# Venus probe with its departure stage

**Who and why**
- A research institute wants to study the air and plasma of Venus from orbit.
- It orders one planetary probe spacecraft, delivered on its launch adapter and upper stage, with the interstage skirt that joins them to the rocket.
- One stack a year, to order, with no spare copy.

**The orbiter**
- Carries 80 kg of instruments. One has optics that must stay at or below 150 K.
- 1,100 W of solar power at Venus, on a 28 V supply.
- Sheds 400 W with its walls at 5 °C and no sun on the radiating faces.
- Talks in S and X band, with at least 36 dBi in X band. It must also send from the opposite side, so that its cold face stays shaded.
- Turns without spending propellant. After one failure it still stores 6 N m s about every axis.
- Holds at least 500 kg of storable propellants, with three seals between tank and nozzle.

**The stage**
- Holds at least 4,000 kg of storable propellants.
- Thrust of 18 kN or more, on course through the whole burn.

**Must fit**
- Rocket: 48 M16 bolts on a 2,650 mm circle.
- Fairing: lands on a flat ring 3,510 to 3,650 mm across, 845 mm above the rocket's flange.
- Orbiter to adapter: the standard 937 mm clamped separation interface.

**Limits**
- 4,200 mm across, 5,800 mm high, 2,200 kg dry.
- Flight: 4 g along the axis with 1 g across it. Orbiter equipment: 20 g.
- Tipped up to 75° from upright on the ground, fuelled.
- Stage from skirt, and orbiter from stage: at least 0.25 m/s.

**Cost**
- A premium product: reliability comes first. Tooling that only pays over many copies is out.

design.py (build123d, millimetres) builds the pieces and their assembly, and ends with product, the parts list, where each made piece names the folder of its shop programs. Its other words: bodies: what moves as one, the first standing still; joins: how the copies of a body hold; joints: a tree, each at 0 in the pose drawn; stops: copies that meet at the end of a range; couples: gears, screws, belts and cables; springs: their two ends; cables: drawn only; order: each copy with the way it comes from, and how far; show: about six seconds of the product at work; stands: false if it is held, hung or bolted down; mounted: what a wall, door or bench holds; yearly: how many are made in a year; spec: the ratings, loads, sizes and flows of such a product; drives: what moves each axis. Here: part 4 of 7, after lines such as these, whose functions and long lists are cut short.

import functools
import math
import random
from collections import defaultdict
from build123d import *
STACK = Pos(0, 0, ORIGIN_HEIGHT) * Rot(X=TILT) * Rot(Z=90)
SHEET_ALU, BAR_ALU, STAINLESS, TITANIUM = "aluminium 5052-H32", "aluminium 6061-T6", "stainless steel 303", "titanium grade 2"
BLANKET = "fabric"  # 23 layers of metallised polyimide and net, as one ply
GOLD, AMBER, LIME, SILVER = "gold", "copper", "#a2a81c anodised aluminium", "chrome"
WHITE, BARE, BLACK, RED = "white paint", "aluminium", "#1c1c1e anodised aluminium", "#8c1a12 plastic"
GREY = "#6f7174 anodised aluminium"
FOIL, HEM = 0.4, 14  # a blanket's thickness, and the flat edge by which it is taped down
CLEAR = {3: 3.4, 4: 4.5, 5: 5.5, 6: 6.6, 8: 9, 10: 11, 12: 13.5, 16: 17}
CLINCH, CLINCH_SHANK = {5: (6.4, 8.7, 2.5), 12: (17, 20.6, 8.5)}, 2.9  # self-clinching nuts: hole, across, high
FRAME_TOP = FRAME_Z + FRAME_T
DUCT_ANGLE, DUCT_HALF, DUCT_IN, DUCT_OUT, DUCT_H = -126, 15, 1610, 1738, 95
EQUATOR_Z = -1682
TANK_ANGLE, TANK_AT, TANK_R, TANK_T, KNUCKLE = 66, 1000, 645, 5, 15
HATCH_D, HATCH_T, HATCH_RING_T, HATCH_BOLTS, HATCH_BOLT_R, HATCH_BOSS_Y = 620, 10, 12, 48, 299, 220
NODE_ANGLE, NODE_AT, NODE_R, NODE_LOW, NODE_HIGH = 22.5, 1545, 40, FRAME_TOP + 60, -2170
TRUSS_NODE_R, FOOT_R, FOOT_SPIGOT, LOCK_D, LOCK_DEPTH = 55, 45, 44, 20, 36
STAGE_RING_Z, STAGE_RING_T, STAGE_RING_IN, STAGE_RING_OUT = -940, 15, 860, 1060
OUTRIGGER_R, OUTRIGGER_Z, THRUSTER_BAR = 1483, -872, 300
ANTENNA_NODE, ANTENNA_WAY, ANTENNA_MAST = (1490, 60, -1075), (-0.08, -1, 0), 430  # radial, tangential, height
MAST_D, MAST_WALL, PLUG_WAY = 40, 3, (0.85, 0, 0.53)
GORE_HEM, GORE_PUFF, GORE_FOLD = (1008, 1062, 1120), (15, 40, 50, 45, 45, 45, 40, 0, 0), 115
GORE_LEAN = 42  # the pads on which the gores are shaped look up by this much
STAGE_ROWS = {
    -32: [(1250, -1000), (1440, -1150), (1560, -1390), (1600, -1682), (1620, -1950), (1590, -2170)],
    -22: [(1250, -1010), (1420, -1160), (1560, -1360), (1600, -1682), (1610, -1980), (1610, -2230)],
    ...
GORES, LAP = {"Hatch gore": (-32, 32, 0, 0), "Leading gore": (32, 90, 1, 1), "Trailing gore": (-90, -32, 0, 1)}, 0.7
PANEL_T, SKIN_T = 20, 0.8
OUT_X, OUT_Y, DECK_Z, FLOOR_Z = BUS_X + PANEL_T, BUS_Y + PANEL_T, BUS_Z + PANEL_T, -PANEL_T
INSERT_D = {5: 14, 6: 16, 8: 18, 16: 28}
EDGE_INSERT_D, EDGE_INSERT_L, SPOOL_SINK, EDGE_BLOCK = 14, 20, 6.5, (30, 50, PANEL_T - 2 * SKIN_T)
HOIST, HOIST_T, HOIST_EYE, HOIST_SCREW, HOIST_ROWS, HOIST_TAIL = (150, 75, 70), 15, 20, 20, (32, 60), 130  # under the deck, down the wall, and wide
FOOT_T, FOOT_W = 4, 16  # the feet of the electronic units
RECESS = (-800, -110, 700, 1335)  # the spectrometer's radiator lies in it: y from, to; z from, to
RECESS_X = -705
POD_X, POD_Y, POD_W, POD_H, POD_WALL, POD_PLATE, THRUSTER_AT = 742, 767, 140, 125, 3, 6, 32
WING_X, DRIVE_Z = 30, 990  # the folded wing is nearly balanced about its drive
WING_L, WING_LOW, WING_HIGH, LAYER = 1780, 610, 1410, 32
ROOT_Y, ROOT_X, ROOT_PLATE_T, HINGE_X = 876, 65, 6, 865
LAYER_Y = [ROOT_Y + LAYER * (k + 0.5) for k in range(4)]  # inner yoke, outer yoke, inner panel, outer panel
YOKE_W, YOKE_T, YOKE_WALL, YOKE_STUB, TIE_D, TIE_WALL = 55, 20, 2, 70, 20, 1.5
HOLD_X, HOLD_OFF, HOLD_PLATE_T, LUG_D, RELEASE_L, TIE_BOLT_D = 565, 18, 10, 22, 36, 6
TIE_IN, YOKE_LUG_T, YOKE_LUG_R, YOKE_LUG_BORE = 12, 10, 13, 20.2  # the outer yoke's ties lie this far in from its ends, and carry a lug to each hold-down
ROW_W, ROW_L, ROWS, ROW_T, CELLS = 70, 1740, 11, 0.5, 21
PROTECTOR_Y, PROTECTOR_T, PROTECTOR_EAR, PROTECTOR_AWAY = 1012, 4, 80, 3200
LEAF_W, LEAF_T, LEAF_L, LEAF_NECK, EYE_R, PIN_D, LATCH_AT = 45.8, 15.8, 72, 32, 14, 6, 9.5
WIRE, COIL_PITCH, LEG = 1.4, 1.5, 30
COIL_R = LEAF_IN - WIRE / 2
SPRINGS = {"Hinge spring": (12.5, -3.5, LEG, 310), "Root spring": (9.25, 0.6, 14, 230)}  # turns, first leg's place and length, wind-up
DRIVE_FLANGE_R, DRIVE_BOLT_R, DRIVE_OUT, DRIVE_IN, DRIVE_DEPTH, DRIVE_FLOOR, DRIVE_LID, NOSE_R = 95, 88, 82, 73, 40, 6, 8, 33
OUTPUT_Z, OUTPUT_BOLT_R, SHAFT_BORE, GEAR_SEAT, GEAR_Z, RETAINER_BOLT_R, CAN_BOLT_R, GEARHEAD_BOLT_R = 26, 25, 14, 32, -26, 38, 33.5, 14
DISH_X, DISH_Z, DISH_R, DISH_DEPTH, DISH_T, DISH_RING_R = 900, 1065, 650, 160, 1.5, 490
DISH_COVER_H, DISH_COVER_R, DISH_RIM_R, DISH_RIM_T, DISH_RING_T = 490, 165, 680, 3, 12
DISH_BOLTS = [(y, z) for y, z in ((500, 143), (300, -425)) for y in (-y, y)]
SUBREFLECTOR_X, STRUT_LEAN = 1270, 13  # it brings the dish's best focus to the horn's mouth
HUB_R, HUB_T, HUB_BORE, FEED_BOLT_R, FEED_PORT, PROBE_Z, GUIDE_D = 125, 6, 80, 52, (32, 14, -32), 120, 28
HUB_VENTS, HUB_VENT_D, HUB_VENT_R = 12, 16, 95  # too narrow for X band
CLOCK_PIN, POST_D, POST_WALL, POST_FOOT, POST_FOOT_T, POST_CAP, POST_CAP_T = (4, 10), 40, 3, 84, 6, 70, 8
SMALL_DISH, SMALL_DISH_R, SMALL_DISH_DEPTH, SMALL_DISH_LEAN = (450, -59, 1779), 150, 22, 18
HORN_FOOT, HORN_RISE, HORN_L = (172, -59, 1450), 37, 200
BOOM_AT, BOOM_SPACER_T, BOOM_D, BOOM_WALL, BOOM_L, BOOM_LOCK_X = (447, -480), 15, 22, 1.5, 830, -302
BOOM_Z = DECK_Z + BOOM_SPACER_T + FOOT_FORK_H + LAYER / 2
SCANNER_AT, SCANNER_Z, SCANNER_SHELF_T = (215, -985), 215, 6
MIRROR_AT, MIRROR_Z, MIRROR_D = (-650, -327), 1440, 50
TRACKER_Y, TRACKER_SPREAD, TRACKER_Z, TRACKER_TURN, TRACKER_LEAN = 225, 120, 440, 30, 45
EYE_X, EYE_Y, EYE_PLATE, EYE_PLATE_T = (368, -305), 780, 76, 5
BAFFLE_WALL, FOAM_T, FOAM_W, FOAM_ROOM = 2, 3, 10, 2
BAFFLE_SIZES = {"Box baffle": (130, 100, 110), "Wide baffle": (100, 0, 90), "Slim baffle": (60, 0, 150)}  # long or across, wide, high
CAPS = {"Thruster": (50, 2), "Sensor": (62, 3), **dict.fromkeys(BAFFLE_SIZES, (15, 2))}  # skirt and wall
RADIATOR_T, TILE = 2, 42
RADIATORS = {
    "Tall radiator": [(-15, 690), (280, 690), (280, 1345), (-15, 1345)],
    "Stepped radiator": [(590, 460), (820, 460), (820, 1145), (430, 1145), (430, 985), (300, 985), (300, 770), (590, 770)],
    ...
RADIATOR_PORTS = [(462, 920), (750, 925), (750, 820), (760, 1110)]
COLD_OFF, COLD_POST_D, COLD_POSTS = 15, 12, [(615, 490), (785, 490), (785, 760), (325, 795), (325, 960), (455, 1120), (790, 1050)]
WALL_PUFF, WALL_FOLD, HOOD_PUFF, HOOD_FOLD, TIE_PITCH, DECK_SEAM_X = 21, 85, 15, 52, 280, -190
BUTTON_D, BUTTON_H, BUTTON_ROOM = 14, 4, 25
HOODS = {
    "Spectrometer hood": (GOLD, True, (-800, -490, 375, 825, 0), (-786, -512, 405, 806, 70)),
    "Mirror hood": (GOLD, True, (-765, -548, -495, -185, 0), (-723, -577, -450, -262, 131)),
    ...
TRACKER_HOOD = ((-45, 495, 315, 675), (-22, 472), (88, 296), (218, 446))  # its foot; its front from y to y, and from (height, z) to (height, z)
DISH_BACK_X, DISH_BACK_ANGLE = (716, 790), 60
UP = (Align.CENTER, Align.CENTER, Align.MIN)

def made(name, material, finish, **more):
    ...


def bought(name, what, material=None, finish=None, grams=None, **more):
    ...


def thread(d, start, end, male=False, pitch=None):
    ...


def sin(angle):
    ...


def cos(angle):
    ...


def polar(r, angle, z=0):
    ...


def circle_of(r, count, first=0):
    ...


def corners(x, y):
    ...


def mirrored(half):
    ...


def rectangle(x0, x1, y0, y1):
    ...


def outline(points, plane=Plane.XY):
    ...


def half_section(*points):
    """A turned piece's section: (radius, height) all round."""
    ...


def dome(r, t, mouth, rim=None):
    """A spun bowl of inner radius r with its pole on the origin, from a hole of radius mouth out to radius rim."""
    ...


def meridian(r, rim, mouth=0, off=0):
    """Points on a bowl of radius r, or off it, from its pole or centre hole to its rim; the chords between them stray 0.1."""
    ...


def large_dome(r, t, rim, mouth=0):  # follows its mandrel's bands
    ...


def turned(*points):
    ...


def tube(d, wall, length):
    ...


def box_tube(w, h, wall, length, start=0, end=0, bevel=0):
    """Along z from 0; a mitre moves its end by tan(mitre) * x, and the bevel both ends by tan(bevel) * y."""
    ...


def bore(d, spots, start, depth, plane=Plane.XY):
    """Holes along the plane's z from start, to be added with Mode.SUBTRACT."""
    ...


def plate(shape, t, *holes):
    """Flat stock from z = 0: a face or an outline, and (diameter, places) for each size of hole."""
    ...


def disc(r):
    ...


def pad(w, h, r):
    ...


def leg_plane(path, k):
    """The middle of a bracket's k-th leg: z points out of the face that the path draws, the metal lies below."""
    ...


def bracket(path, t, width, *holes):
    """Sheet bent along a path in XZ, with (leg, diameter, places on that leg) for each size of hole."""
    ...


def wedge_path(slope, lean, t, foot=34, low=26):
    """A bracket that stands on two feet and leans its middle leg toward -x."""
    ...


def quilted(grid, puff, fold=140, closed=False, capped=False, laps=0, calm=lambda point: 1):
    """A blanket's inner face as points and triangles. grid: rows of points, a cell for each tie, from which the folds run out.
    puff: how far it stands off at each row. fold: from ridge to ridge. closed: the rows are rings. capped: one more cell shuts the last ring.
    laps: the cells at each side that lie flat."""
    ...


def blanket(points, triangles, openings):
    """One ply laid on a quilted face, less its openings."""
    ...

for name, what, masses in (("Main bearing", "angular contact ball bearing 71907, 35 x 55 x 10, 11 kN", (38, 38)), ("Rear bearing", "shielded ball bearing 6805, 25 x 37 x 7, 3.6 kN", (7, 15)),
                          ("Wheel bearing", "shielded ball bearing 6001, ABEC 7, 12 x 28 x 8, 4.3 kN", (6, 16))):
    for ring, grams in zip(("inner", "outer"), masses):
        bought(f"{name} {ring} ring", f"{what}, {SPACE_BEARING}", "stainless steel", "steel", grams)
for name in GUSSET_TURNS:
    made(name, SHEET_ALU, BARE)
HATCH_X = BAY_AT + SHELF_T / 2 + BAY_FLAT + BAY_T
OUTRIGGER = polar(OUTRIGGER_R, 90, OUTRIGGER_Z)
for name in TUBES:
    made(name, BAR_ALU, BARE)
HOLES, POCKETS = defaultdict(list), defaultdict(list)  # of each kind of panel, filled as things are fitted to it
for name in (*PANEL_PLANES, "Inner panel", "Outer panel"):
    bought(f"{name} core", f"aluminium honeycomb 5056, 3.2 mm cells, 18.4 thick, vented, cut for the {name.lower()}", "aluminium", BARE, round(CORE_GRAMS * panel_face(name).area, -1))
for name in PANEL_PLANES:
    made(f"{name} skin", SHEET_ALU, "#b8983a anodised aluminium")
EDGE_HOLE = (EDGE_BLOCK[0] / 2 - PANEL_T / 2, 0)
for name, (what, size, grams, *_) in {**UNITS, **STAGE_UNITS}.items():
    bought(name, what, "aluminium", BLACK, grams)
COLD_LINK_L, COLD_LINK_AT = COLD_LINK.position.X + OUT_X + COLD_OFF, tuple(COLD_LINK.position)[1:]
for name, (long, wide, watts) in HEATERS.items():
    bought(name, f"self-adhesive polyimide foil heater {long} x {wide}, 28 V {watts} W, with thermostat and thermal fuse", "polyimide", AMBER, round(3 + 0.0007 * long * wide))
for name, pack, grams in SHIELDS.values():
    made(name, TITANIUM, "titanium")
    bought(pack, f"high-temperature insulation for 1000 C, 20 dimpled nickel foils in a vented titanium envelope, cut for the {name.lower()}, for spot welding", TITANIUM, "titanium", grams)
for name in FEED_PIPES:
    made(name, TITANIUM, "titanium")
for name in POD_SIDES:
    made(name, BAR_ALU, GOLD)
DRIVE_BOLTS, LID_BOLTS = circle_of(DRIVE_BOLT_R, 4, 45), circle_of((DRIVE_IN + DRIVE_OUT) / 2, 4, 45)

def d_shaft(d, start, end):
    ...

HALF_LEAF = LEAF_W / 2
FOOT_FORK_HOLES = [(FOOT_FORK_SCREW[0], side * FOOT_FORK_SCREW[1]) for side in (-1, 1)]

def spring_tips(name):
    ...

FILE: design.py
def make_spring(name):
    """Wound clockwise from the fork's leg; its coils are drawn as a ring."""
    turns, low, first, _ = SPRINGS[name]
    start, end = spring_tips(name)
    heading = Vector(1, 0, 0).rotate(Axis.Z, 180 - 360 * (turns % 1))
    with BuildPart() as spring:
        add(Pos(0, 0, low - WIRE / 2 - 0.01) * tube(2 * COIL_R + WIRE + 0.02, WIRE + 0.02, turns * COIL_PITCH + WIRE + 0.02))
        add([Solid.make_cylinder(WIRE / 2, first, Plane(start, z_dir=(1, 0, 0))), Solid.make_cylinder(WIRE / 2, LEG, Plane(end, z_dir=heading))])
    return spring.part


for name in SPRINGS:
    made(name, "stainless spring steel 301", "steel")
PULLEY_R, PULLEY_HUB, ROOT_PULLEY_HUB, ROPE, IDLER_R = 13, 3, 21, 1.5, 8
ROOT_PULLEY_R = 2 * PULLEY_R + ROPE / 2


def sheave(r, z):
    return [(r + 2, z), (r + 2, z + 2), (r, z + 2), (r, z + 6), (r + 2, z + 6), (r + 2, z + 8), (5.5, z + 8)]


@made("Pulley", BAR_ALU, GREY)
def make_pulley():
    return turned((5.5, 0), (PULLEY_R + 2, 0), *sheave(PULLEY_R, PULLEY_HUB)[1:])


@made("Root pulley", BAR_ALU, GREY)
def make_root_pulley():
    """Twice as large at the rope's middle, since the root opens half as far."""
    return turned((5.5, 0), (9, 0), (9, ROOT_PULLEY_HUB), *sheave(ROOT_PULLEY_R, ROOT_PULLEY_HUB))


@bought("Rope idler", "twin swivel rope sheave 16 on ball bearings, with a bond-on bracket", "aluminium", GREY, 16)
def make_rope_idler():  # its sheaves turn, and swivel to follow the rope; they are drawn fixed
    grooves = [(r, z + dz) for z in (-4, 4) for r, dz in ((IDLER_R + 1.5, -2), (IDLER_R, -1), (IDLER_R, 1), (IDLER_R + 1.5, 2))]
    with BuildPart() as idler:
        revolve(half_section((0, -7), (IDLER_R + 1.5, -7), *grooves, (IDLER_R + 1.5, 7), (4, 7), (4, YOKE_T / 2), (0, YOKE_T / 2)), Axis.Z)
        extrude(outline(rectangle(-10, 55, -7, 7), Plane.XY.offset(YOKE_T / 2)), 2, dir=(0, 0, 1))
    return idler.part


ROOT_BOLTS = [(side * ROOT_X + z, LAYER / 2 - y) for side in (-1, 1) for y, z in FOOT_FORK_HOLES]


@made("Root plate", SHEET_ALU, BARE)
def make_root_plate():
    return plate(pad(2 * ROOT_X + 84, 66, 10), ROOT_PLATE_T, (SHAFT_BORE, [(0, 0)]), (CLEAR[5], circle_of(OUTPUT_BOLT_R, 4, 45)), (5, ROOT_BOLTS))


ROOT_Z, TOP_LINE, LOW_LINE = DRIVE_Z + LAYER / 2, WING_HIGH + LEAF_NECK, WING_LOW - LEAF_NECK
ARM_FOOT, ARM_HEAD = Vector(ROOT_X, 0, ROOT_Z + LEAF_NECK + YOKE_STUB), Vector(HINGE_X, 0, WING_HIGH - YOKE_STUB)
ROPE_X = HINGE_X + HALF_LEAF + PULLEY_HUB + 4
ROPE_CORNERS = [(-ROOT_X - HALF_LEAF - ROOT_PULLEY_HUB - 4, ARM_FOOT.Z - 29), (-ROPE_X, ARM_HEAD.Z - 40)]  # where the root's loop turns round its idlers
ARM_MITRE = (ARM_HEAD - ARM_FOOT).get_angle(Vector(0, 0, 1)) / 2


# The ends of the yokes' tubes are sized to the leaves with a drift. Along the hinge line the leaves have 2.6 to spare each way,
# and are bonded in a jig after welding, so that their spacing is the jig's.
@made("Yoke stub", BAR_ALU, BLACK)
def make_yoke_stub():
    return box_tube(YOKE_W, YOKE_T, YOKE_WALL, YOKE_STUB, end=-ARM_MITRE)


@made("Yoke arm", BAR_ALU, BLACK)
def make_yoke_arm():
    return box_tube(YOKE_W, YOKE_T, YOKE_WALL, (ARM_HEAD - ARM_FOOT).length, ARM_MITRE, ARM_MITRE)


@made("Yoke link", BAR_ALU, BARE)
def make_yoke_link():
    return box_tube(YOKE_W, YOKE_T, YOKE_WALL, WING_HIGH - WING_LOW)


@made("Yoke tie", BAR_ALU, BARE)
def make_yoke_tie():
    return tube(TIE_D, TIE_WALL, 2 * HINGE_X - YOKE_W)


LUG_TANG = 40


@made("Hold-down lug", BAR_ALU, GREY)
def make_hold_down_lug():
    with BuildPart() as lug:
        with BuildSketch():
            Circle(LUG_D / 2)
            Rectangle(HOLD_OFF + LUG_TANG, LUG_D, align=(Align.MAX, Align.CENTER))
        extrude(amount=LEAF_T / 2, both=True)
        Cylinder(LUG_D / 2, LAYER - 0.1)
        Hole(CLEAR[6] / 2)
    return lug.part


@made("Yoke lug", BAR_ALU, GREY)
def make_yoke_lug():
    """The tie bolt clamps it between release nut and inner panel, so that the folded yoke can't swing into the cells.
    It is slid onto its tie (along z) before the yoke is welded, and bonded in the hinges' jig."""
    reach, top = TIE_IN + HOLD_OFF, LAYER / 2
    with BuildPart() as lug:
        with BuildSketch() as profile:
            Circle(YOKE_LUG_R)
            Polygon(*rectangle(-YOKE_LUG_R, 0, 0, top), align=None)
            Polygon(*rectangle(0, reach + LUG_D / 2, top - YOKE_LUG_T, top), align=None)
            fillet([v for v in profile.vertices() if 0 < v.X < YOKE_LUG_R and v.Y < top], 3.5)
            fillet([v for v in profile.vertices() if v.X < 0 and v.Y > YOKE_LUG_R], 12)
            Circle(YOKE_LUG_BORE / 2, mode=Mode.SUBTRACT)
        extrude(amount=LUG_D / 2, both=True)
        add(bore(CLEAR[6], [(0, reach)], top - YOKE_LUG_T, YOKE_LUG_T, Plane.ZX), mode=Mode.SUBTRACT)
    return lug.part


HOLD_BOLTS = [(x, y - 98) for x, y in corners(18, 30)]
POST_L = LAYER_Y[2] - LAYER / 2 - YOKE_LUG_T - RELEASE_L - OUT_Y - HOLD_PLATE_T


@made("Hold-down plate", SHEET_ALU, GOLD)
def make_hold_down_plate():
    return plate(mirrored([(32, -142), (32, 10), (20, 22)]), HOLD_PLATE_T, (16.2, [(0, 0)]), (CLEAR[5], HOLD_BOLTS))


@made("Hold-down post", BAR_ALU, GREY)
def make_hold_down_post():
    return turned((4, 1 - HOLD_PLATE_T), (7.5, 1 - HOLD_PLATE_T), (8, 1.5 - HOLD_PLATE_T), (8, 0), (13, 0), (13, POST_L), (5, POST_L), (5, POST_L - 20), (4, POST_L - 20))


RELEASE = "pyrotechnic release nut 12 kN with spring-ejected tie bolt, 28 V 5 A"
TIE_GRIP, TIE_HEAD = 20, 24


@bought("Release nut", RELEASE, "titanium", "steel", 110, threads=[thread(10, 0, -14, True)])
def make_release_nut():
    return turned((0, -14), (5, -14), (5, 0), (13, 0), (13, RELEASE_L), (TIE_BOLT_D / 2, RELEASE_L), (TIE_BOLT_D / 2, RELEASE_L - TIE_GRIP), (0, RELEASE_L - TIE_GRIP))


@bought("Tie bolt", RELEASE, "titanium", "steel", 26)
def make_tie_bolt():
    """Its head bears on the outer panel's lug at the origin, and takes the protector."""
    r, tip = TIE_BOLT_D / 2 - 0.02, -2 * LAYER - YOKE_LUG_T - TIE_GRIP + 1
    return turned((0, tip), (r, tip), (r, 0), (9, 0), (9, 6), (5, 6), (5, TIE_HEAD - 1), (4, TIE_HEAD), (0, TIE_HEAD))


@bought("Cell row", "string of 21 triple-junction GaAs solar cells under cover glass, 48 V 0.85 A", "glass", "#14161f plastic", 110)
def make_cell_row():
    with BuildPart() as row:
        Box(ROW_L, ROW_W - 2, ROW_T, align=UP)
        with Locations((0, 0, ROW_T)), GridLocations(ROW_L / CELLS, 0, CELLS - 1, 1):
            Box(2, ROW_W, ROW_T / 2, mode=Mode.SUBTRACT)
    return row.part


@bought("Mirror row", "strip of optical solar reflectors, silvered glass, 68 wide", "glass", SILVER, 60)
def make_mirror_row():
    return plate(corners(ROW_L / 2, ROW_W / 2 - 1), ROW_T)


HOLD_DOWNS = [(x, z) for x in (-HOLD_X, HOLD_X) for z in (WING_LOW - HOLD_OFF, WING_HIGH + HOLD_OFF)]


HANDLES, HANDLE = [(x * 1.18, z + math.copysign(10, z - DRIVE_Z)) for x, z in HOLD_DOWNS], (115, 32)


@made("Wing protector", "PP", "#dfe3d6 plastic")
def make_wing_protector():
    end, ear = WING_L / 2, PROTECTOR_EAR
    shape = mirrored([(end - 180, WING_LOW - ear), (end - 80, WING_LOW), (end, WING_LOW), (end, WING_HIGH), (end - 80, WING_HIGH), (end - 140, WING_HIGH + ear)])
    with BuildPart() as sheet:
        with BuildSketch():
            add(outline(shape))
            with Locations(*HANDLES):
                SlotOverall(*HANDLE, mode=Mode.SUBTRACT)
            with Locations(*HOLD_DOWNS):
                Circle(8, mode=Mode.SUBTRACT)
        extrude(amount=PROTECTOR_T)
    return sheet.part


@bought("Protector handle", "oval rubber grommet for a hand hole 115 x 32, 4 mm sheet", "rubber", "#c0302a rubber", 12)
def make_protector_handle():
    """It lines a hand hole, and its flange lies on z = 0."""
    with BuildPart() as handle:
        for grow, high in ((0.3, -PROTECTOR_T), (14, 3)):
            with BuildSketch():
                SlotOverall(HANDLE[0] + grow, HANDLE[1] + grow)
                SlotOverall(HANDLE[0] - 12, HANDLE[1] - 12, mode=Mode.SUBTRACT)
            extrude(amount=high)
    return handle.part


@bought("Protector bush", "flanged rubber bush, bore 10, hole 16, 8 long", "rubber", "#8c1a12 rubber", 2)
def make_protector_bush():
    return turned((4.9, -2), (8.1, -2), (8.1, PROTECTOR_T), (13, PROTECTOR_T), (13, PROTECTOR_T + 2), (4.9, PROTECTOR_T + 2))


# ---------------------------------------------------------------- Antennas, sensors and boom

DISH_SPHERE, SMALL_SPHERE = [round((r**2 + depth**2) / (2 * depth)) for r, depth in ((DISH_R, DISH_DEPTH), (SMALL_DISH_R, SMALL_DISH_DEPTH))]
DISH_MOUTH = HUB_R - 7


@made("Large dish", SHEET_ALU, AMBER)
def make_large_dish():
    return large_dome(DISH_SPHERE, DISH_T, DISH_R, DISH_MOUTH)


FEED_BOLTS = circle_of(FEED_BOLT_R, 4, 45)
HUB_Z = meridian(DISH_SPHERE, DISH_R, DISH_MOUTH, DISH_T)[0][1] - 0.02


@made("Dish hub", SHEET_ALU, AMBER)
def make_dish_hub():
    """It shuts the dish from behind, and carries the feed. In ascent the air under the cover leaves by its vents, through the bus."""
    return plate(disc(HUB_R), HUB_T, (HUB_BORE, [(0, 0)]), (CLEAR[6], FEED_BOLTS), (HUB_VENT_D, circle_of(HUB_VENT_R, HUB_VENTS)))


@bought("Dish feed", "coaxial feed horn for S and X band, 2.1 to 2.3 and 7.1 to 8.5 GHz, with circular polarisers", "aluminium", WHITE, 1100, threads=[thread(6, (*p, 0), (*p, 12)) for p in FEED_BOLTS])
def make_dish_feed():
    """The X band horn stands in the S band cavity; their two sockets are behind the hub."""
    pilot, (reach, apart, back) = HUB_BORE / 2 - 0.1, FEED_PORT
    with BuildPart() as feed:
        revolve(half_section((0, back - 14), (30, back - 14), (30, -HUB_T), (pilot - 0.5, -HUB_T), (pilot, 0.5 - HUB_T), (pilot, 0), (62, 0), (62, 14), (55, 14), (55, 130), (75, HORN_L), (73, HORN_L), (53, 130), (53, 40),
                             (16, 40), (16, 130), (26, HORN_L), (24, HORN_L), (GUIDE_D / 2, 130), (GUIDE_D / 2, 20), (0, 20)), Axis.Z)
        add(bore(16, [(side * apart, back) for side in (-1, 1)], -reach, reach, Plane.YZ))
        add(bore(6, FEED_BOLTS, 0, 12), mode=Mode.SUBTRACT)
    return feed.part


@made("Dish rim", SHEET_ALU, AMBER)
def make_dish_rim():
    return plate(disc(DISH_RIM_R), DISH_RIM_T, (2 * DISH_R - 20, [(0, 0)]))


@made("Dish ring", SHEET_ALU, AMBER)
def make_dish_ring():
    seat = math.sqrt((DISH_SPHERE + DISH_T) ** 2 - (DISH_SPHERE + DISH_X - DISH_DEPTH - OUT_X - DISH_RING_T) ** 2) + 0.06
    return plate(disc(DISH_RING_R + 50), DISH_RING_T, (2 * round(seat, 1), [(0, 0)]), (6, DISH_BOLTS))


@made("Small dish", SHEET_ALU, "#d8d2b4 paint")
def make_small_dish():
    return dome(SMALL_SPHERE, DISH_T, CLEAR[6] / 2, SMALL_DISH_R)


STRUT_D, STRUT_WALL, STRUT_FOOT_D, STRUT_FOOT_T = 20, 3, 30, 4
STRUT_APART = DISH_X - DISH_DEPTH + DISH_SPHERE - SUBREFLECTOR_X - SMALL_SPHERE  # the two dishes' centres of curvature
STRUT_MITRE = math.degrees(math.asin(STRUT_APART * sin(STRUT_LEAN) / DISH_SPHERE))
STRUT_START = SMALL_SPHERE + DISH_T - 0.03
STRUT_L = round(DISH_SPHERE * cos(STRUT_MITRE) - STRUT_APART * cos(STRUT_LEAN) - STRUT_START - STRUT_FOOT_T / cos(STRUT_MITRE) - 0.13, 2)


@made("Strut foot", SHEET_ALU, BLACK)
def make_strut_foot():
    """It spreads a strut's load into the thin dish."""
    return plate(disc(STRUT_FOOT_D / 2), STRUT_FOOT_T)


@made("Dish strut", BAR_ALU, BLACK)
def make_dish_strut():
    with BuildPart() as strut:
        add(tube(STRUT_D, STRUT_WALL, STRUT_L + 5))
        split(bisect_by=Plane((0, 0, STRUT_L), z_dir=(sin(STRUT_MITRE), 0, cos(STRUT_MITRE))), keep=Keep.BOTTOM)
    return strut.part


HORN_PIN = (-11, 0)


@made("Feed horn", BAR_ALU, WHITE)
def make_feed_horn():
    """For X band. The cable's core stands in its guide, which cuts off at 6.3 GHz, as a probe through the cross hole."""
    with BuildPart() as horn:
        add(turned((3, 0), (17, 0), (17, 90), (35, 100), (35, 140), (52, HORN_L - 10), (52, HORN_L), (48, HORN_L), (20, 130), (GUIDE_D / 2, 130), (GUIDE_D / 2, 110), (0, 110), (0, 18), (3, 18)))
        add(bore(6, [(PROBE_Z, 0)], 0, 40, Plane.ZX) + bore(CLOCK_PIN[0] + 0.1, [HORN_PIN], 0, 8), mode=Mode.SUBTRACT)
    return horn.part


HORN_BRACKET = [(-130 * sin(HORN_RISE), 130 * cos(HORN_RISE) + 4), (0, 4), (60, 4)]
HORN_SEAT, HORN_FEET = (-18, 0), [(5, -45), (5, 45)]
MAST_BACK = Vector(SMALL_DISH) + Vector(cos(SMALL_DISH_LEAN), 0, sin(SMALL_DISH_LEAN)) * (SMALL_DISH_DEPTH + DISH_T + POST_D / 2)
MAST_TUBE, MAST_MITRE, MAST_SEAT, MAST_OVER = (POST_D, POST_D, POST_WALL), SMALL_DISH_LEAN / 2, 188, 30  # the dish sits so far up the arm
MAST_KNEE = MAST_BACK + Vector(sin(SMALL_DISH_LEAN), 0, -cos(SMALL_DISH_LEAN)) * MAST_SEAT
MAST_H, POST_BOLTS, SUN_BOLTS = MAST_KNEE.Z - DECK_Z - POST_FOOT_T, corners(32, 32), corners(20, 20)[::2]


@made("Horn bracket", SHEET_ALU, GOLD)
def make_horn_bracket():
    return bracket(HORN_BRACKET, 4, 110, (0, CLEAR[6], [HORN_SEAT]), (0, CLOCK_PIN[0], [(HORN_SEAT[0] + HORN_PIN[0], 0)]), (1, CLEAR[5], HORN_FEET))


@made("Dish mast", BAR_ALU, BARE)
def make_dish_mast():
    return box_tube(*MAST_TUBE, MAST_H, end=MAST_MITRE)


@made("Mast arm", BAR_ALU, BARE)
def make_mast_arm():
    with BuildPart() as arm:
        add(box_tube(*MAST_TUBE, MAST_SEAT + MAST_OVER, start=-MAST_MITRE))
        add(bore(CLEAR[6], [(0, MAST_SEAT)], -POST_D / 2, POST_D, Plane.YZ), mode=Mode.SUBTRACT)
    return arm.part


def post_length(high):
    return high - POST_FOOT_T - POST_CAP_T


def make_post(high):
    """With its load it rings at about 150 Hz; the lead runs inside."""
    return tube(POST_D, POST_WALL, post_length(high))


made("Antenna post", BAR_ALU, BARE)
made("Sensor post", BAR_ALU, BARE)


@made("Post foot", SHEET_ALU, BARE)
def make_post_foot():
    return plate(pad(POST_FOOT, POST_FOOT, 8), POST_FOOT_T, (20, [(0, 0)]), (CLEAR[5], POST_BOLTS))


@made("Post cap", SHEET_ALU, BARE)
def make_post_cap():
    return plate(disc(POST_CAP / 2), POST_CAP_T, (8, [(0, 0)]), (5, SUN_BOLTS))


@bought("Low-gain antenna", "S band quadrifilar helix antenna in a radome, with a coaxial pigtail", "glass fibre", WHITE, 300, threads=[thread(8, 0, -10, True)])
def make_low_gain_antenna():
    return turned((0, -10), (4, -10), (4, 0), (33, 0), (33, 12), (17, 182), (11, 190), (0, 190))


SUN_FOOT = 5


@bought("Sun sensor", "sun acquisition sensor, four cells on a pyramid", "aluminium", GOLD, 300)
def make_sun_sensor():
    """Its two screws set it square to the craft's axes."""
    with BuildPart() as sensor:
        with BuildSketch():
            Rectangle(64, 64)
        extrude(amount=30, taper=25)
        add(bore(CLEAR[5], SUN_BOLTS, 0, SUN_FOOT) + bore(10, SUN_BOLTS, SUN_FOOT, 30), mode=Mode.SUBTRACT)
    return sensor.part


TRACKER_BRACKET, TRACKER_BOLTS, TRACKER_FEET = wedge_path(130, TRACKER_LEAN, 3, low=28), corners(44, 70), [(0, -50), (0, 50)]


@made("Tracker bracket", SHEET_ALU, GOLD)
def make_tracker_bracket():
    return bracket(TRACKER_BRACKET, 3, 160, (0, CLEAR[5], TRACKER_FEET), (4, CLEAR[5], TRACKER_FEET), (2, CLINCH[5][0], TRACKER_BOLTS), (2, 40, [(0, 0)]))


@bought("Star tracker", "star tracker with baffle, 16 deg field, 28 V 9 W", "aluminium", GOLD, 3100, inside="black paint")
def make_star_tracker():
    with BuildPart() as tracker:
        Box(104, 156, FOOT_T, align=UP)
        revolve(half_section((0, 0), (50, 0), (50, 90), (68, 130), (78, 255), (75, 255), (40, 120), (0, 120)), Axis.Z)
        add(bore(CLEAR[5], TRACKER_BOLTS, 0, FOOT_T), mode=Mode.SUBTRACT)
    return tracker.part


def baffle_face(name, grow=0):
    long, wide, _ = BAFFLE_SIZES[name]
    return Face.make_rect(long + 2 * grow, wide + 2 * grow) if wide else disc(long / 2 + grow)


def make_baffle(name):
    long, wide, high = BAFFLE_SIZES[name]
    return box_tube(long, wide, BAFFLE_WALL, high) if wide else tube(long, BAFFLE_WALL, high)


def mouth_of(name):
    if name == "Thruster":
        with BuildSketch() as both:
            SlotCenterToCenter(2 * THRUSTER_AT, 36)
        return both.face()
    return disc(SENSOR_HEAD_R) if name == "Sensor" else baffle_face(name)


def make_cap(name):
    """A push-on protector for a mouth that lies on z = 0."""
    skirt, wall = CAPS[name]
    with BuildPart() as lid:
        with BuildSketch(Plane.XY.offset(-skirt)):
            offset(mouth_of(name), FOAM_ROOM + wall)
        extrude(amount=skirt + wall)
        with BuildSketch():
            offset(mouth_of(name), FOAM_ROOM)
        extrude(amount=-skirt, mode=Mode.SUBTRACT)
    return lid.part


def make_foam(name):
    """It lines a cap, and is drawn free: the mouth squeezes it by a third."""
    with BuildPart() as liner:
        with BuildSketch():
            offset(mouth_of(name), FOAM_ROOM)
        extrude(amount=-FOAM_W)
        with BuildSketch():
            offset(mouth_of(name), FOAM_ROOM - FOAM_T)
        extrude(amount=-FOAM_W, mode=Mode.SUBTRACT)
    return liner.part


for name in BAFFLE_SIZES:
    made(name, BAR_ALU, GOLD, inside="black paint")
for name in CAPS:
    made(f"{name} cap", "PA12", RED)
    bought(f"{name} foam", f"self-adhesive foam tape {FOAM_W} x {FOAM_T}, cut to length", "foam", "black rubber", 1)


def make_radiator(name):  # the seams of its mirror tiles are engraved
    return plate(RADIATORS[name], RADIATOR_T, *[(42, RADIATOR_PORTS), (CLEAR[5], [*COLD_POSTS, COLD_LINK_AT])] * (name == "Stepped radiator"))


for name in RADIATORS:
    made(name, SHEET_ALU, "#e6e4e0 paint")
RECESS_FLOOR = rectangle(RECESS[0] + 15, RECESS[1] - 10, RECESS[2] + 15, RECESS[3] - 15)
RECESS_LINES = [[(-735, 835), (-260, 835), (-260, 1250), (-735, 1250), (-735, 835)], [(-520, 835), (-520, 1250)]]


@made("Spectrometer radiator", SHEET_ALU, WHITE)
def make_spectrometer_radiator():
    rows = [(y, z) for y in (-310, -470) for z in range(880, 1211, 55)]
    clusters = [(y + u, z + v) for y, z in ((-210, 780), (-210, 1280), (-640, 900), (-640, 1190), (-480, 775)) for u, v in circle_of(18, 3, 90)]
    with BuildPart() as radiator:
        add(plate(RECESS_FLOOR, RADIATOR_T, (8, rows + clusters)))
    return radiator.part


EYE_SHANK = EYE_PLATE_T + PANEL_T + HOIST_T


@made("Eye plate", SHEET_ALU, "#8c1a12 paint")
def make_eye_plate():
    return plate(pad(EYE_PLATE, EYE_PLATE, 6), EYE_PLATE_T, (CLEAR[16], [(0, 0)]))


@bought("Blanket button", "sew-on tie button 14 for insulation blankets, PPSU", "PPSU", "#6b2410 plastic", 0.5)
def make_blanket_button():
    return turned((0, 0), (0.5, 0), (BUTTON_D / 2, BUTTON_H - 1), (BUTTON_D / 2, BUTTON_H), (0, BUTTON_H))

@bought("Lifting eye", "lifting eye bolt M16 x 40, 700 kg", "steel", "#c2385a paint", 310, threads=[thread(16, 0, -EYE_SHANK, True)])
def make_lifting_eye():
    with BuildPart() as eye:
        revolve(half_section((0, -EYE_SHANK), (8, -EYE_SHANK), (8, 0), (20, 0), (20, 14), (10, 26), (0, 26)), Axis.Z)
        with Locations(Pos(0, 0, 46) * Rot(X=90)):
            Torus(24, 7)
    return eye.part


@made("Boom spacer", SHEET_ALU, BARE)
def make_boom_spacer():
    return plate(pad(44, 90, 6), BOOM_SPACER_T, (CLEAR[5], [(y - 8, z) for y, z in FOOT_FORK_HOLES]))


@made("Boom", BAR_ALU, GOLD)
def make_boom():
    return tube(BOOM_D, BOOM_WALL, BOOM_L)


@bought("Magnetometer", "triaxial fluxgate magnetometer sensor, spigot 19", "aluminium", GOLD, 250)
def make_magnetometer():
    return turned((0, -25), (9, -25), (9.45, -24), (9.45, 0), (26, 0), (26, 55), (20, 62), (0, 62))


BOOM_PIN_Z = BOOM_Z - DECK_Z + BOOM_D / 2 + 3.05
BOOM_CRADLE = [(-40, BOOM_PIN_Z + 14), (-40, 4), (40, 4), (40, BOOM_PIN_Z + 14)]
BOOM_PIN_SEAT, CRADLE_W, CRADLE_FEET, SADDLE_T = (BOOM_PIN_Z + 10) / 2 - 14, 45, corners(26, 16)[::2], 12


@made("Boom cradle", SHEET_ALU, GOLD)
def make_boom_cradle():
    return bracket(BOOM_CRADLE, 4, CRADLE_W, (1, CLEAR[5], CRADLE_FEET), (0, CLINCH[12][0], [(-BOOM_PIN_SEAT, 0)]))


@made("Boom saddle", SHEET_ALU, GOLD)
def make_boom_saddle():
    """The folded boom lies between it and the puller's pin."""
    height = BOOM_Z - DECK_Z
    return plate(outline(rectangle(-18, 18, 4, height - 3)) - Pos(0, height) * disc(BOOM_D / 2 + 0.1), SADDLE_T)


PULLER = "pyrotechnic pin puller, stroke 60, 28 V 5 A"


@bought("Pin puller", PULLER, "stainless steel", GOLD, 180, threads=[thread(12, 0, -12, True, 1)])
def make_pin_puller():
    return turned((3, -12), (6, -12), (6, 0), (13, 0), (13, 100), (0, 100), (0, 75), (3, 75))


@bought("Puller pin", PULLER, "stainless steel", "steel", 20)
def make_puller_pin():
    return turned((0, -62), (2.5, -62), (2.98, -61), (2.98, 15), (0, 15))


SHELF_REACH, SHELF_W = -SCANNER_AT[1] - OUT_Y, 250
SHELF = [(SCANNER_SHELF_T, 160), (SCANNER_SHELF_T, 0), (SHELF_REACH + 122, 0)]
SHELF_FEET, SHELF_GUSSET_T = [(x, side * y) for x in (-66, 52) for side in (-1, 1) for y in (76, 106)], 4
TABLE_BOLTS = [(-112, 0), (112, 0)]
STOP_R, STOP_H, STOP_TURN = 60, 14, 103  # the turntable's stop meets the shelf's 3 degrees past the range
TABLE_STOP, SHELF_STOPS = (0, STOP_R), [(side * STOP_R * sin(STOP_TURN), STOP_R * cos(STOP_TURN)) for side in (-1, 1)]


@bought("Stop sleeve", "stainless spacer 5.3 x 10 x 14", "stainless steel", "steel", 7)
def make_stop_sleeve():
    return tube(10, 2.35, STOP_H)


@made("Scanner shelf", SHEET_ALU, GOLD)
def make_scanner_shelf():
    x = SHELF_REACH - (SHELF[1][0] + SHELF[2][0]) / 2
    holes = ((2 * NOSE_R + 1, [(x, 0)]), (5, [(x + u, v) for u, v in DRIVE_BOLTS] + [(x + v, u) for u, v in SHELF_STOPS]), (10, [(x + v, u) for u, v in TABLE_BOLTS]))
    return bracket(SHELF, SCANNER_SHELF_T, SHELF_W, (0, CLEAR[5], SHELF_FEET), *[(1, *hole) for hole in holes])


@made("Shelf gusset", SHEET_ALU, GOLD)
def make_shelf_gusset():
    back, top, tip = SCANNER_SHELF_T, SHELF[0][1] - 2, SHELF_REACH + DRIVE_BOLT_R
    return plate([(back, top), (back, 12), (back + 12, 0), (tip, 0), (tip, 8), (back + 8, top)], SHELF_GUSSET_T)


@made("Turntable", SHEET_ALU, GOLD)
def make_turntable():
    return plate(disc(122), ROOT_PLATE_T, (SHAFT_BORE, [(0, 0)]), (5, [TABLE_STOP]), (CLEAR[5], circle_of(OUTPUT_BOLT_R, 4, 45) + TABLE_BOLTS))


SENSOR_L, SENSOR_HEAD_R = 250, 100


@bought("Particle sensor", "plasma and neutral atom analyser 28 V 15 W", "aluminium", GOLD, 6500, threads=[thread(5, (*p, 0), (*p, 12)) for p in TABLE_BOLTS])
def make_particle_sensor():
    with BuildPart() as sensor:
        revolve(half_section((0, 8), (36, 8), (36, 0), (122, 0), (122, 150), (112, 185), (SENSOR_HEAD_R - 12, 185), (SENSOR_HEAD_R - 12, 200), (SENSOR_HEAD_R, 200), (SENSOR_HEAD_R, SENSOR_L), (0, SENSOR_L)), Axis.Z)
        with Locations((0, 122, 100)), GridLocations(70, 0, 2, 1):
            Box(44, 50, 70, mode=Mode.SUBTRACT)
        add(bore(5, TABLE_BOLTS, 0, 12), mode=Mode.SUBTRACT)
    return sensor.part


MIRROR_L, MIRROR_MOTOR_X, FOLD_X, MIRROR_FRAME_H = 38, 45, -115, 125
MIRROR_LIP_Z, MIRROR_LIP, ROOF_BOLT_Y = MIRROR_FRAME_H - 3, 18, 42
MIRROR_FRAME = [(FOLD_X + MIRROR_LIP, MIRROR_LIP_Z), (FOLD_X, MIRROR_LIP_Z), (FOLD_X, 3), (MIRROR_MOTOR_X, 3), (MIRROR_MOTOR_X, MIRROR_LIP_Z), (MIRROR_MOTOR_X - MIRROR_LIP, MIRROR_LIP_Z)]
MIRROR_SEAT, MIRROR_MID = (MIRROR_LIP_Z + 3) / 2 - (MIRROR_Z - DECK_Z), (FOLD_X + MIRROR_MOTOR_X) / 2
MIRROR_FEET, MIRROR_PIN_R = [(10, -40), (10, 40)], 18
ROOF_BOLTS = [(x, y) for x in (FOLD_X + MIRROR_LIP / 2 + 2, MIRROR_MOTOR_X - MIRROR_LIP / 2 - 2) for y in (-ROOF_BOLT_Y, ROOF_BOLT_Y)]


@made("Mirror frame", SHEET_ALU, BLACK)
def make_mirror_frame():
    motor = [(x - MIRROR_SEAT, y) for x, y in corners(13, 13)]
    lips = [(k, 3, [(x, -ROOF_BOLT_Y), (x, ROOF_BOLT_Y)]) for k, x in ((0, -2), (4, 2))]
    return bracket(MIRROR_FRAME, 3, 110, (1, CLEAR[5], [(MIRROR_SEAT, 0)]), (1, CLOCK_PIN[0], [(MIRROR_SEAT, MIRROR_PIN_R)]),
                   (2, 44, [(FOLD_X + MIRROR_L - MIRROR_MID, 0)]), (2, CLEAR[5], MIRROR_FEET), (3, 22.4, [(-MIRROR_SEAT, 0)]), (3, CLEAR[3], motor), *lips)


@made("Mirror roof", SHEET_ALU, BLACK)
def make_mirror_roof():
    return plate(rectangle(FOLD_X - 3, 54, -68, 68), 3, (80, [(0, 0)]), (CLEAR[3], ROOF_BOLTS))


def mirror_block(depth):
    with BuildPart() as mirror:
        Cylinder(MIRROR_D / 2, 2 * MIRROR_L, align=UP)
        split(bisect_by=Plane((0, 0, MIRROR_L), z_dir=(-1, 0, 1)), keep=Keep.BOTTOM)
        add(bore(5, [(0, 0)], 0, depth), mode=Mode.SUBTRACT)
    return mirror.part


@made("Scan mirror", BAR_ALU, GOLD)
def make_scan_mirror():
    with BuildPart() as mirror:
        add(mirror_block(14))
        add(bore(3, [(0, 5)], -MIRROR_D / 2, MIRROR_D / 2, Plane.YZ), mode=Mode.SUBTRACT)
    return mirror.part


@made("Fold mirror", BAR_ALU, GOLD)
def make_fold_mirror():
    with BuildPart() as mirror:
        add(mirror_block(13))
        add(bore(CLOCK_PIN[0] + 0.1, [(0, -MIRROR_PIN_R)], 0, 9), mode=Mode.SUBTRACT)
    return mirror.part


MIRROR_STEPPER = "NEMA stepper motor 14, 35 x 34, D shaft 5, 0.18 N m, 0.8 A, with encoder, for vacuum, PFPE grease"


@bought("Mirror stepper", MIRROR_STEPPER, "steel", "blackened steel", 190, threads=[thread(3, (*p, 0), (*p, -5)) for p in corners(13, 13)])
def make_mirror_stepper():
    with BuildPart() as motor:
        extrude(pad(35, 35, 4), -34)
        add(bore(22, [(0, 0)], 0, 2) + bore(28, [(0, 0)], -44, 10))
        add(bore(3, corners(13, 13), -5, 5) + bore(5.1, [(0, 0)], -10, 12), mode=Mode.SUBTRACT)
    return motor.part


@bought("Mirror stepper shaft", MIRROR_STEPPER, "steel", "steel", 5)
def make_mirror_stepper_shaft():
    return d_shaft(5, -10, 22)


# ---------------------------------------------------------------- Blankets: each is shaped on a pad, whose pull is the piece's z

BLANKETS, OPENINGS = {}, defaultdict(list)  # the openings are cut as things are fitted under a blanket
# The outer faces of the bus: their planes, and (from, to) along each plane's x and y
FACES = {
    "Deck": (Plane.XY.offset(DECK_Z), (-OUT_X, OUT_X, -OUT_Y, OUT_Y)),
    "Floor": (Plane((0, 0, FLOOR_Z), (1, 0, 0), (0, 0, -1)), (-OUT_X, OUT_X, -OUT_Y, OUT_Y)),
    "Power wall": (Plane((0, OUT_Y, 0), (-1, 0, 0), (0, 1, 0)), (-OUT_X, OUT_X, FLOOR_Z, DECK_Z)),
    "Radio wall": (Plane((0, -OUT_Y, 0), (1, 0, 0), (0, -1, 0)), (-OUT_X, OUT_X, FLOOR_Z, DECK_Z)),
    "Dish wall": (Plane((OUT_X, 0, 0), (0, 1, 0), (1, 0, 0)), (-OUT_Y, OUT_Y, FLOOR_Z, DECK_Z)),
    "Cold wall": (Plane((-OUT_X, 0, 0), (0, -1, 0), (-1, 0, 0)), (-OUT_Y, OUT_Y, FLOOR_Z, DECK_Z)),
}


def tailor(name, finish, plane, rows, puff, face=None, **how):
    BLANKETS[name] = (plane, rows, puff, face or name, how)
    made(name, BLANKET, finish)


def blanket_face(name):
    """The inner face on its pad, as points and triangles, and its openings. It lies down round each of them."""
    plane, rows, puff, face, how = BLANKETS[name]
    boxes = [opening.bounding_box() for opening in OPENINGS[face]]

    def calm(p):
        if name == "Tracker hood" and abs(HOOD_SLOPE.to_local_coords(plane.from_local_coords(p)).Z) < FOIL:  # taut under its radiators
            return 0
        away = [math.hypot(max(b.min.X - p.X, 0, p.X - b.max.X), max(b.min.Y - p.Y, 0, p.Y - b.max.Y)) for b in boxes]
        return min(0.15 + min(away, default=100) / 100, 1)

    return (*quilted([[plane.to_local_coords(Vector(p)) for p in row] for row in rows], puff, calm=calm, **how), OPENINGS[face])


def make_blanket(name):
    return blanket(*blanket_face(name))


def seen_along(plane, points):
    return [tuple(plane.to_local_coords(Vector(p)))[:2] for p in points]


def slit(plane, a, b, r):
    """The opening for a rod from a to b."""
    a, b = [Vector(p) for p in seen_along(plane, (a, b))]
    along, across = (b - a).normalized() * r, (b - a).normalized().cross(Vector(0, 0, r))
    sides = [Edge.make_line(a + across * s, b + across * s) for s in (-1, 1)]
    return Face(Wire([*sides, Edge.make_three_point_arc(a - across, a - along, a + across), Edge.make_three_point_arc(b - across, b + along, b + across)]))


def level(x0, x1, y0, y1, z, grow=0):
    return [Vector(x, y, z) for x, y in rectangle(x0 - grow, x1 + grow, y0 - grow, y1 + grow)]


def spread(start, end):
    count = round((end - start) / TIE_PITCH)
    return [start + (end - start) * k / count for k in range(count + 1)]


def sheet_over(name, face, x0, x1, y0, y1):
    plane, ys = FACES[face][0], [y0, *spread(y0 + HEM, y1 - HEM), y1]
    rows = [[plane.from_local_coords((x, y, 0)) for x in spread(x0, x1)] for y in ys]
    tailor(name, GOLD, plane, rows, [0, 0, *[WALL_PUFF] * (len(ys) - 4), 0, 0], face, fold=WALL_FOLD)


for name, (_, extent) in FACES.items():
    if name != "Deck":
        sheet_over(f"{name} blanket", name, *extent)
sheet_over("Front deck blanket", "Deck", DECK_SEAM_X + 3, OUT_X, -OUT_Y, OUT_Y)
sheet_over("Rear deck blanket", "Deck", -OUT_X, DECK_SEAM_X - 3, -OUT_Y, OUT_Y)


def hood(name, finish, plane, hem, foot, top, puff=HOOD_PUFF, capped=True):
    waist = [a + (b - a) * 0.45 for a, b in zip(foot, top)]
    tailor(name, finish, plane, [hem, foot, waist, top], (0, 0, puff, puff / 2), fold=HOOD_FOLD, closed=True, capped=capped)


for name, (finish, closed_top, foot, top) in HOODS.items():
    rows = [[p + Vector(0, 0, DECK_Z) for p in ring] for ring in (level(*foot, HEM), level(*foot), level(*top))]
    hood(name, finish, FACES["Deck"][0], *rows, capped=closed_top)
    OPENINGS["Deck"].append(outline(seen_along(Plane.XY, level(*foot, HEM + 1))))


def on_cold_wall(y0, y1, z0, z1, height, grow=0):
    return [Vector(-OUT_X - height, -p.X, p.Y) for p in level(-y1, -y0, z0, z1, 0, grow)]


RECESS_DEPTH = -OUT_X - RECESS_X
rows = [on_cold_wall(*RECESS, height, grow) for height, grow in ((0, HEM), (0, -2), (RECESS_DEPTH, -34), (RECESS_DEPTH, -34 - HEM))]
tailor("Recess liner", GOLD, FACES["Cold wall"][0], rows, (0, 0, 0, 0), closed=True)
OPENINGS["Cold wall"].append(outline(seen_along(FACES["Cold wall"][0], on_cold_wall(*RECESS, 0, HEM + 1))))

TRACKER_FRAMES = [Plane((-OUT_X, TRACKER_Y + side * TRACKER_SPREAD, TRACKER_Z), (0, -side * sin(TRACKER_TURN), cos(TRACKER_TURN)), (-1, 0, 0)).location for side in (-1, 1)]
TRACKER_SEATS = [place * leg_plane(TRACKER_BRACKET, 2).location for place in TRACKER_FRAMES]
foot, (y0, y1), low, high = TRACKER_HOOD
plane = Plane((-OUT_X, TRACKER_Y, TRACKER_Z), (0, -1, 0), (-cos(TRACKER_LEAN), 0, -sin(TRACKER_LEAN) * cos(TRACKER_TURN)))
front = [(-OUT_X - h, y, z) for y, (h, z) in ((y1, low), (y0, low), (y0, high), (y1, high))]
hood("Tracker hood", GOLD, plane, on_cold_wall(*foot, 0, HEM), on_cold_wall(*foot, 0), [Vector(p) for p in front])
HOOD_SLOPE = Plane((-OUT_X, 0, foot[3]), (0, -1, 0), (high[1] - foot[3], 0, high[0]))
OPENINGS["Tracker hood"] += [slit(plane, (seat * Pos(0, 0, 95)).position, (seat * Pos(0, 0, 130)).position, 68) for seat in TRACKER_SEATS]
OPENINGS["Cold wall"].append(outline(seen_along(FACES["Cold wall"][0], on_cold_wall(*foot, 0, HEM + 1))))

plane = Plane((*SCANNER_AT, SCANNER_Z))
rows = [[plane.from_local_coords(p) for p in level(-half, half, -half, half, z)] for half, z in ((120, 0), (120 - HEM, 0), (86, 150))]
hood("Scanner hood", GOLD, plane, *rows)

plane = Plane((DISH_X + DISH_RIM_T, 0, DISH_Z), (0, 1, 0), (1, 0, 0))
rows = [[plane.from_local_coords((*p, z)) for p in circle_of(r, 24)] for r, z in ((DISH_RIM_R, 0), (DISH_RIM_R - HEM, 0), (DISH_COVER_R, DISH_COVER_H))]
tailor("Dish cover", SILVER, plane, rows, (0, 0, 12), closed=True, capped=True)  # coated with germanium, which lets radio waves pass

angles = [DISH_BACK_ANGLE * (1 - k / 3) for k in range(7)]
rim = [Vector(DISH_X - 3, DISH_RIM_R * sin(a), DISH_Z + DISH_RIM_R * cos(a)) for a in angles]
foot = [Vector(DISH_BACK_X[0] + (DISH_BACK_X[1] - DISH_BACK_X[0]) * (p.Y / rim[0].Y) ** 4, 1.03 * p.Y, DECK_Z) for p in rim]
belly = [Vector(a.X + 0.3 * (b.X - a.X), b.Y, a.Z + 0.68 * (b.Z - a.Z)) for a, b in zip(foot, rim)]
hem = [p - Vector(HEM, 0, 0) for p in foot]
tailor("Dish back blanket", AMBER, Plane((DISH_BACK_X[0], 0, DECK_Z), (0, -1, 0), (-1, 0, 1)), [hem, foot, belly, rim], (0, 0, 30, 0), fold=WALL_FOLD)
OPENINGS["Deck"].append(outline([*[(p.X - 1, p.Y * 1.003) for p in hem], (OUT_X + 5, hem[-1].Y * 1.003), (OUT_X + 5, hem[0].Y * 1.003)]))


def duct_ring(grow, z):
    half = DUCT_HALF + math.degrees(grow / DUCT_OUT)
    arc = [DUCT_ANGLE + half * (k / 2 - 1) for k in range(5)]
    return [polar(DUCT_OUT + grow, a, FRAME_TOP + z) for a in arc] + [polar(DUCT_IN - grow, a, FRAME_TOP + z) for a in arc[::-1]]


rows = [duct_ring(*ring) for ring in ((HEM, 0), (0, 0), (-24, DUCT_H - 12), (-62, DUCT_H))]
tailor("Duct blanket", LIME, Plane.XY.offset(FRAME_TOP), rows, (0, 0, 20, 0), fold=WALL_FOLD, closed=True)

BLANKET_ROWS = {**STAGE_ROWS, **{-a: row for a, row in STAGE_ROWS.items() if a > GORES["Hatch gore"][1]}}
MAST_WAY, PLUG_NODE = Vector(ANTENNA_WAY).normalized(), polar(NODE_AT, NODE_ANGLE, NODE_HIGH)
PLUG_SEAT = Plane(PLUG_NODE + Vector(PLUG_WAY).normalized().rotate(Axis.Z, NODE_ANGLE) * TRUSS_NODE_R, z_dir=Vector(PLUG_WAY).rotate(Axis.Z, NODE_ANGLE))
BAR_CENTRE = OUTRIGGER + Vector(0, NODE_R + 22, 0)


def gore_column(row, angle, lift=0):
    """From the hem up to the stage ring, so many plies off the row's line."""
    line = [Vector(p) for p in (*BLANKET_ROWS[row][::-1], *[(r, STAGE_RING_Z) for r in GORE_HEM[::-1]])]
    outs = [(b - a).normalized().cross(Vector(0, 0, 1)) for a, b in zip(line, line[1:])]
    line = [p + (a + b) * (lift * (FOIL + 0.03) / (1 + a.dot(b))) for p, a, b in zip(line, outs[:1] + outs, outs + outs[-1:])]
    return [polar(p.X, angle, p.Y) for p in line]


for name, (start, end, *on_top) in GORES.items():
    middle = (start + end) / 2
    plane = Plane(polar(TANK_AT, middle, EQUATOR_Z), polar(1, middle + 90), polar(cos(GORE_LEAN), middle, sin(GORE_LEAN)))
    first, last = [[gore_column(a, a + side, lift) for side in (-LAP, LAP)] for a, lift in zip((start, end), on_top)]
    columns = first + [gore_column(a, a) for a in sorted(BLANKET_ROWS) if start < a < end] + last
    tailor(name, LIME, plane, list(zip(*columns)), GORE_PUFF, fold=GORE_FOLD, laps=1)
    if middle:
        a, b = [Vector(x, math.copysign(BAR_CENTRE.Y, middle), OUTRIGGER_Z) for x in (THRUSTER_BAR - 65, THRUSTER_BAR)]
        OPENINGS[name].append(slit(plane, a, b, 56))
    else:
        hatch = outline(seen_along(plane, [(HATCH_X - 3, y, EQUATOR_Z + z) for y, z in circle_of(HATCH_D / 2 + 4, 36)]))
        mast = slit(plane, Vector(ANTENNA_NODE) + MAST_WAY * 90, Vector(ANTENNA_NODE) + MAST_WAY * 290, 27)
        OPENINGS[name] += [hatch, mast, slit(plane, PLUG_SEAT.from_local_coords((0, 0, 5)), PLUG_SEAT.from_local_coords((0, 0, 55)), 50)]


# ---------------------------------------------------------------- Putting it together

PLACES, BODIES = defaultdict(list), {"bus": []}
ORDER, JOINS, JOINTS, STOPS, COUPLES, COILS, DRIVES, CABLES = [[] for _ in range(8)]
HERE, FLIP = Location(), Rot(X=180)
OUT, IN = (0, 0, 1), (0, 0, -1)
LABELS = defaultdict(int)


def facing(origin, z, x=None):
    return Plane(origin, x_dir=x, z_dir=z).location


def several(things):
    return things if isinstance(things, list) else [things]


class Bench:
    """A frame in which pieces are put in place, the steps that this adds to, and the body that they move with."""

    def __init__(self, place, steps, body="bus"):
        self.place, self.steps, self.body = place, steps, body

    def at(self, place=HERE, body=None):
        return Bench(self.place * place, self.steps, body or self.body)

    def aside(self, body=None):
        return Bench(self.place, [], body or self.body)

    def point(self, p=(0, 0, 0)):
        return [round(v, 4) for v in (self.place * Pos(*p)).position]

    def way(self, v=OUT):
        return [round(c, 6) for c in (self.place * Pos(*Vector(v).normalized())).position - self.place.position]

    def copy(self, name, **joins):
        """One more copy, here; each keyword is a kind of join, and names what it is joined to."""
        PLACES[name].append(self.place)
        copy = f"{name}-{len(PLACES[name])}"
        if self.body != "bus":
            BODIES.setdefault(self.body, []).append(copy)
        JOINS.extend([copy, other, kind] for kind, others in joins.items() for other in several(others))
        return copy

    def step(self, copies, way, travel):
        self.steps.append({"put": copies, "from": way, "travel": travel})

    def swing_in(self, copies, *moves):
        """Along several straight moves, given from its place outward."""
        self.steps.append({"put": several(copies), "path": [[c * Vector(move).length for c in self.way(move)] for move in moves]})

    def put(self, name, places=HERE, way=None, travel=40, **joins):
        """Each copy comes from "way" in this frame, or else along its own z; those that come the same way make one step."""
        steps, copies = defaultdict(list), []
        for place in several(places):
            copies.append(self.at(place).copy(name, **joins))
            steps[tuple(self.way(way) if way else self.at(place).way())].append(copies[-1])
        for direction, batch in steps.items():
            self.step(batch, list(direction), travel)
        return copies if isinstance(places, list) else copies[0]

    def bring(self, group, label, way=OUT, travel=60):
        LABELS[label] += 1
        self.steps.append({"group": f"{label} {LABELS[label]}", "steps": group.steps})
        self.step([f"@{label} {LABELS[label]}"], self.way(way), travel)

    def screws(self, d, length, spots, z, turn=HERE, lock=", thread lock"):
        """Those that go into self-locking inserts and nuts need no thread lock."""
        bought(f"Screw M{d}x{length}{lock}", f"ISO4762 M{d}x{length}")
        return self.put(f"Screw M{d}x{length}{lock}", [Pos(*spot, z) * turn for spot in spots], travel=length + 10)

    def nuts(self, d, places):
        bought(f"Nut M{d}, thread lock", f"ISO4032 M{d}")
        return self.put(f"Nut M{d}, thread lock", places, travel=25)

    def put_with_nuts(self, name, seat, t, d, spots=((0, 0),)):
        """A bracket, with clinch nuts pressed in from under its seat beforehand."""
        group = self.aside()
        copy = group.put(name)
        for x, y in spots:
            nut = group.at(seat * Pos(x, y, -t))
            nut.swing_in(nut.copy(f"Clinch nut M{d}", press=copy), (0, 0, -4), (0, math.copysign(50, y), 0))
        self.bring(group, name.lower(), travel=40)
        return copy

    def pair(self, fixed, moving, body, way=OUT, travel=40, turn=HERE):
        """The two parts of a bought unit, of which the second moves with another body."""
        copies = [self.copy(fixed), self.at(turn, body).copy(moving)]
        self.step(copies, self.way(way), travel)
        return copies

    def bearing(self, name, z, body, way, travel):
        return self.at(Pos(0, 0, z)).pair(f"{name} outer ring", f"{name} inner ring", body, way, travel)

    def joint(self, name, on, moves, kind="hinge", axis=OUT, **more):
        JOINTS.append({"name": name, "type": kind, "on": on, "moves": moves, "at": self.point(), "axis": self.way(axis), **more})

    def cover(self, name, way=None, travel=60, **joins):
        return self.put(name, BLANKETS[name][0].location, way, travel, **joins)

    def tie_on(self, name, **joins):
        copy = self.at(BLANKETS[name][0].location).copy(name, **joins)
        self.steps.append({"put": [copy], "in_place": "tied"})
        return copy


class Panel(Bench):
    """Two skins bonded to a core, on a bench of their own; inserts are potted in before anything else is fitted."""

    def __init__(self, bench, kind, place, skin=None):
        super().__init__(bench.place, [], bench.body)
        self.kind, self.inverse, self.potting, flat = kind, (bench.place * place).inverse(), {}, self.at(place)
        self.core = flat.put(f"{kind} core")
        self.skins = [flat.put(skin or f"{kind} skin", Pos(0, 0, z), way, glue=self.core) for z, way in ((0, IN), (PANEL_T - SKIN_T, OUT))]

    def hole(self, bench, shape):
        """Through the panel, under the bench's origin."""
        face = (self.inverse * bench.place) * shape
        face = Pos(0, 0, -face.center().Z) * (face if face.normal_at().Z > 0 else -face)
        if all((face.center() - known.center()).length > 1 for known in HOLES[self.kind]):
            HOLES[self.kind].append(face)

    def pocket(self, bench, make):
        POCKETS[self.kind].append((self.inverse * bench.place, make))

    def bond(self, name, bench, way, travel, onto):
        if way not in self.potting:
            self.potting[way] = {"put": [], "from": list(way), "travel": 0}
            self.steps.insert(3, self.potting[way])
        self.potting[way]["travel"] = max(self.potting[way]["travel"], travel)
        self.potting[way]["put"].append(bench.copy(name, glue=onto))

    def pot(self, name, bench, d=None):
        """An insert at the bench's origin: through the panel in a hole of diameter d, or else in its edge."""
        self.hole(bench, disc(d / 2 + 0.05)) if d else self.pocket(bench, edge_insert_pocket)
        self.bond(name, bench, tuple(bench.way()), PANEL_T + 10, self.core)

    def line(self, bench, spots, d):
        """Plain spools for screws that go right through."""
        for spot in spots:
            self.pot(f"Spool M{d}", bench.at(Pos(*spot)), INSERT_D[d])

    def fasten(self, bench, spots, grip, d=5, length=16):
        """Screws through feet of thickness grip, into inserts; the bench's z = 0 is the panel's face."""
        for spot in spots:
            self.pot(f"Insert M{d}", bench.at(Pos(*spot)), INSERT_D[d])
        bench.screws(d, length, spots, grip, lock="")

    def screw_through(self, bench, spots, into=None, extent=None):
        """Sunk screws from the face on which the bench stands, into the edge of another panel or into tapped holes.
        Those at the panel's own edge (extent: x from, to, y from, to) stand in blocks."""
        for spot in spots:
            seat = bench.at(Pos(*spot))
            turns = [turn for turn, edge, at in zip((180, 0, -90, 90), extent or (), (spot[0], spot[0], spot[1], spot[1])) if abs(edge - at) < PANEL_T]
            if turns:
                block = seat.at(Rot(Z=turns[0]) * Pos(-EDGE_HOLE[0], 0, SKIN_T - PANEL_T))
                self.hole(seat, disc(5.6))
                self.pocket(block, edge_block_pocket)
                self.bond("Edge block", block, tuple(block.way((1, 0, 0))), EDGE_BLOCK[0] + 10, self.skins)
            else:
                self.pot("Sunk insert", seat, INSERT_D[6])
            if into:
                into.pot("Edge insert", seat.at(Pos(0, 0, -PANEL_T)))
        bench.screws(6, 25, spots, -SPOOL_SINK, lock="" if into else ", thread lock")


def edge_block_pocket():
    deep, long, _ = [size + 0.4 for size in EDGE_BLOCK]
    return Solid.make_box(deep, long, PANEL_T, Plane((-deep / 2, -long / 2, -SKIN_T)))


def edge_insert_pocket():
    return bore(EDGE_INSERT_D + 0.1, [(0, 0)], -EDGE_INSERT_L, EDGE_INSERT_L)[0]


def open_for(face, bench, shape):
    """An opening in the blanket on this face of the bus."""
    opening = ((STACK * FACES[face][0].location).inverse() * bench.place) * shape
    OPENINGS[face].append(Pos(0, 0, -opening.center().Z) * (opening if opening.normal_at().Z > 0 else -opening))
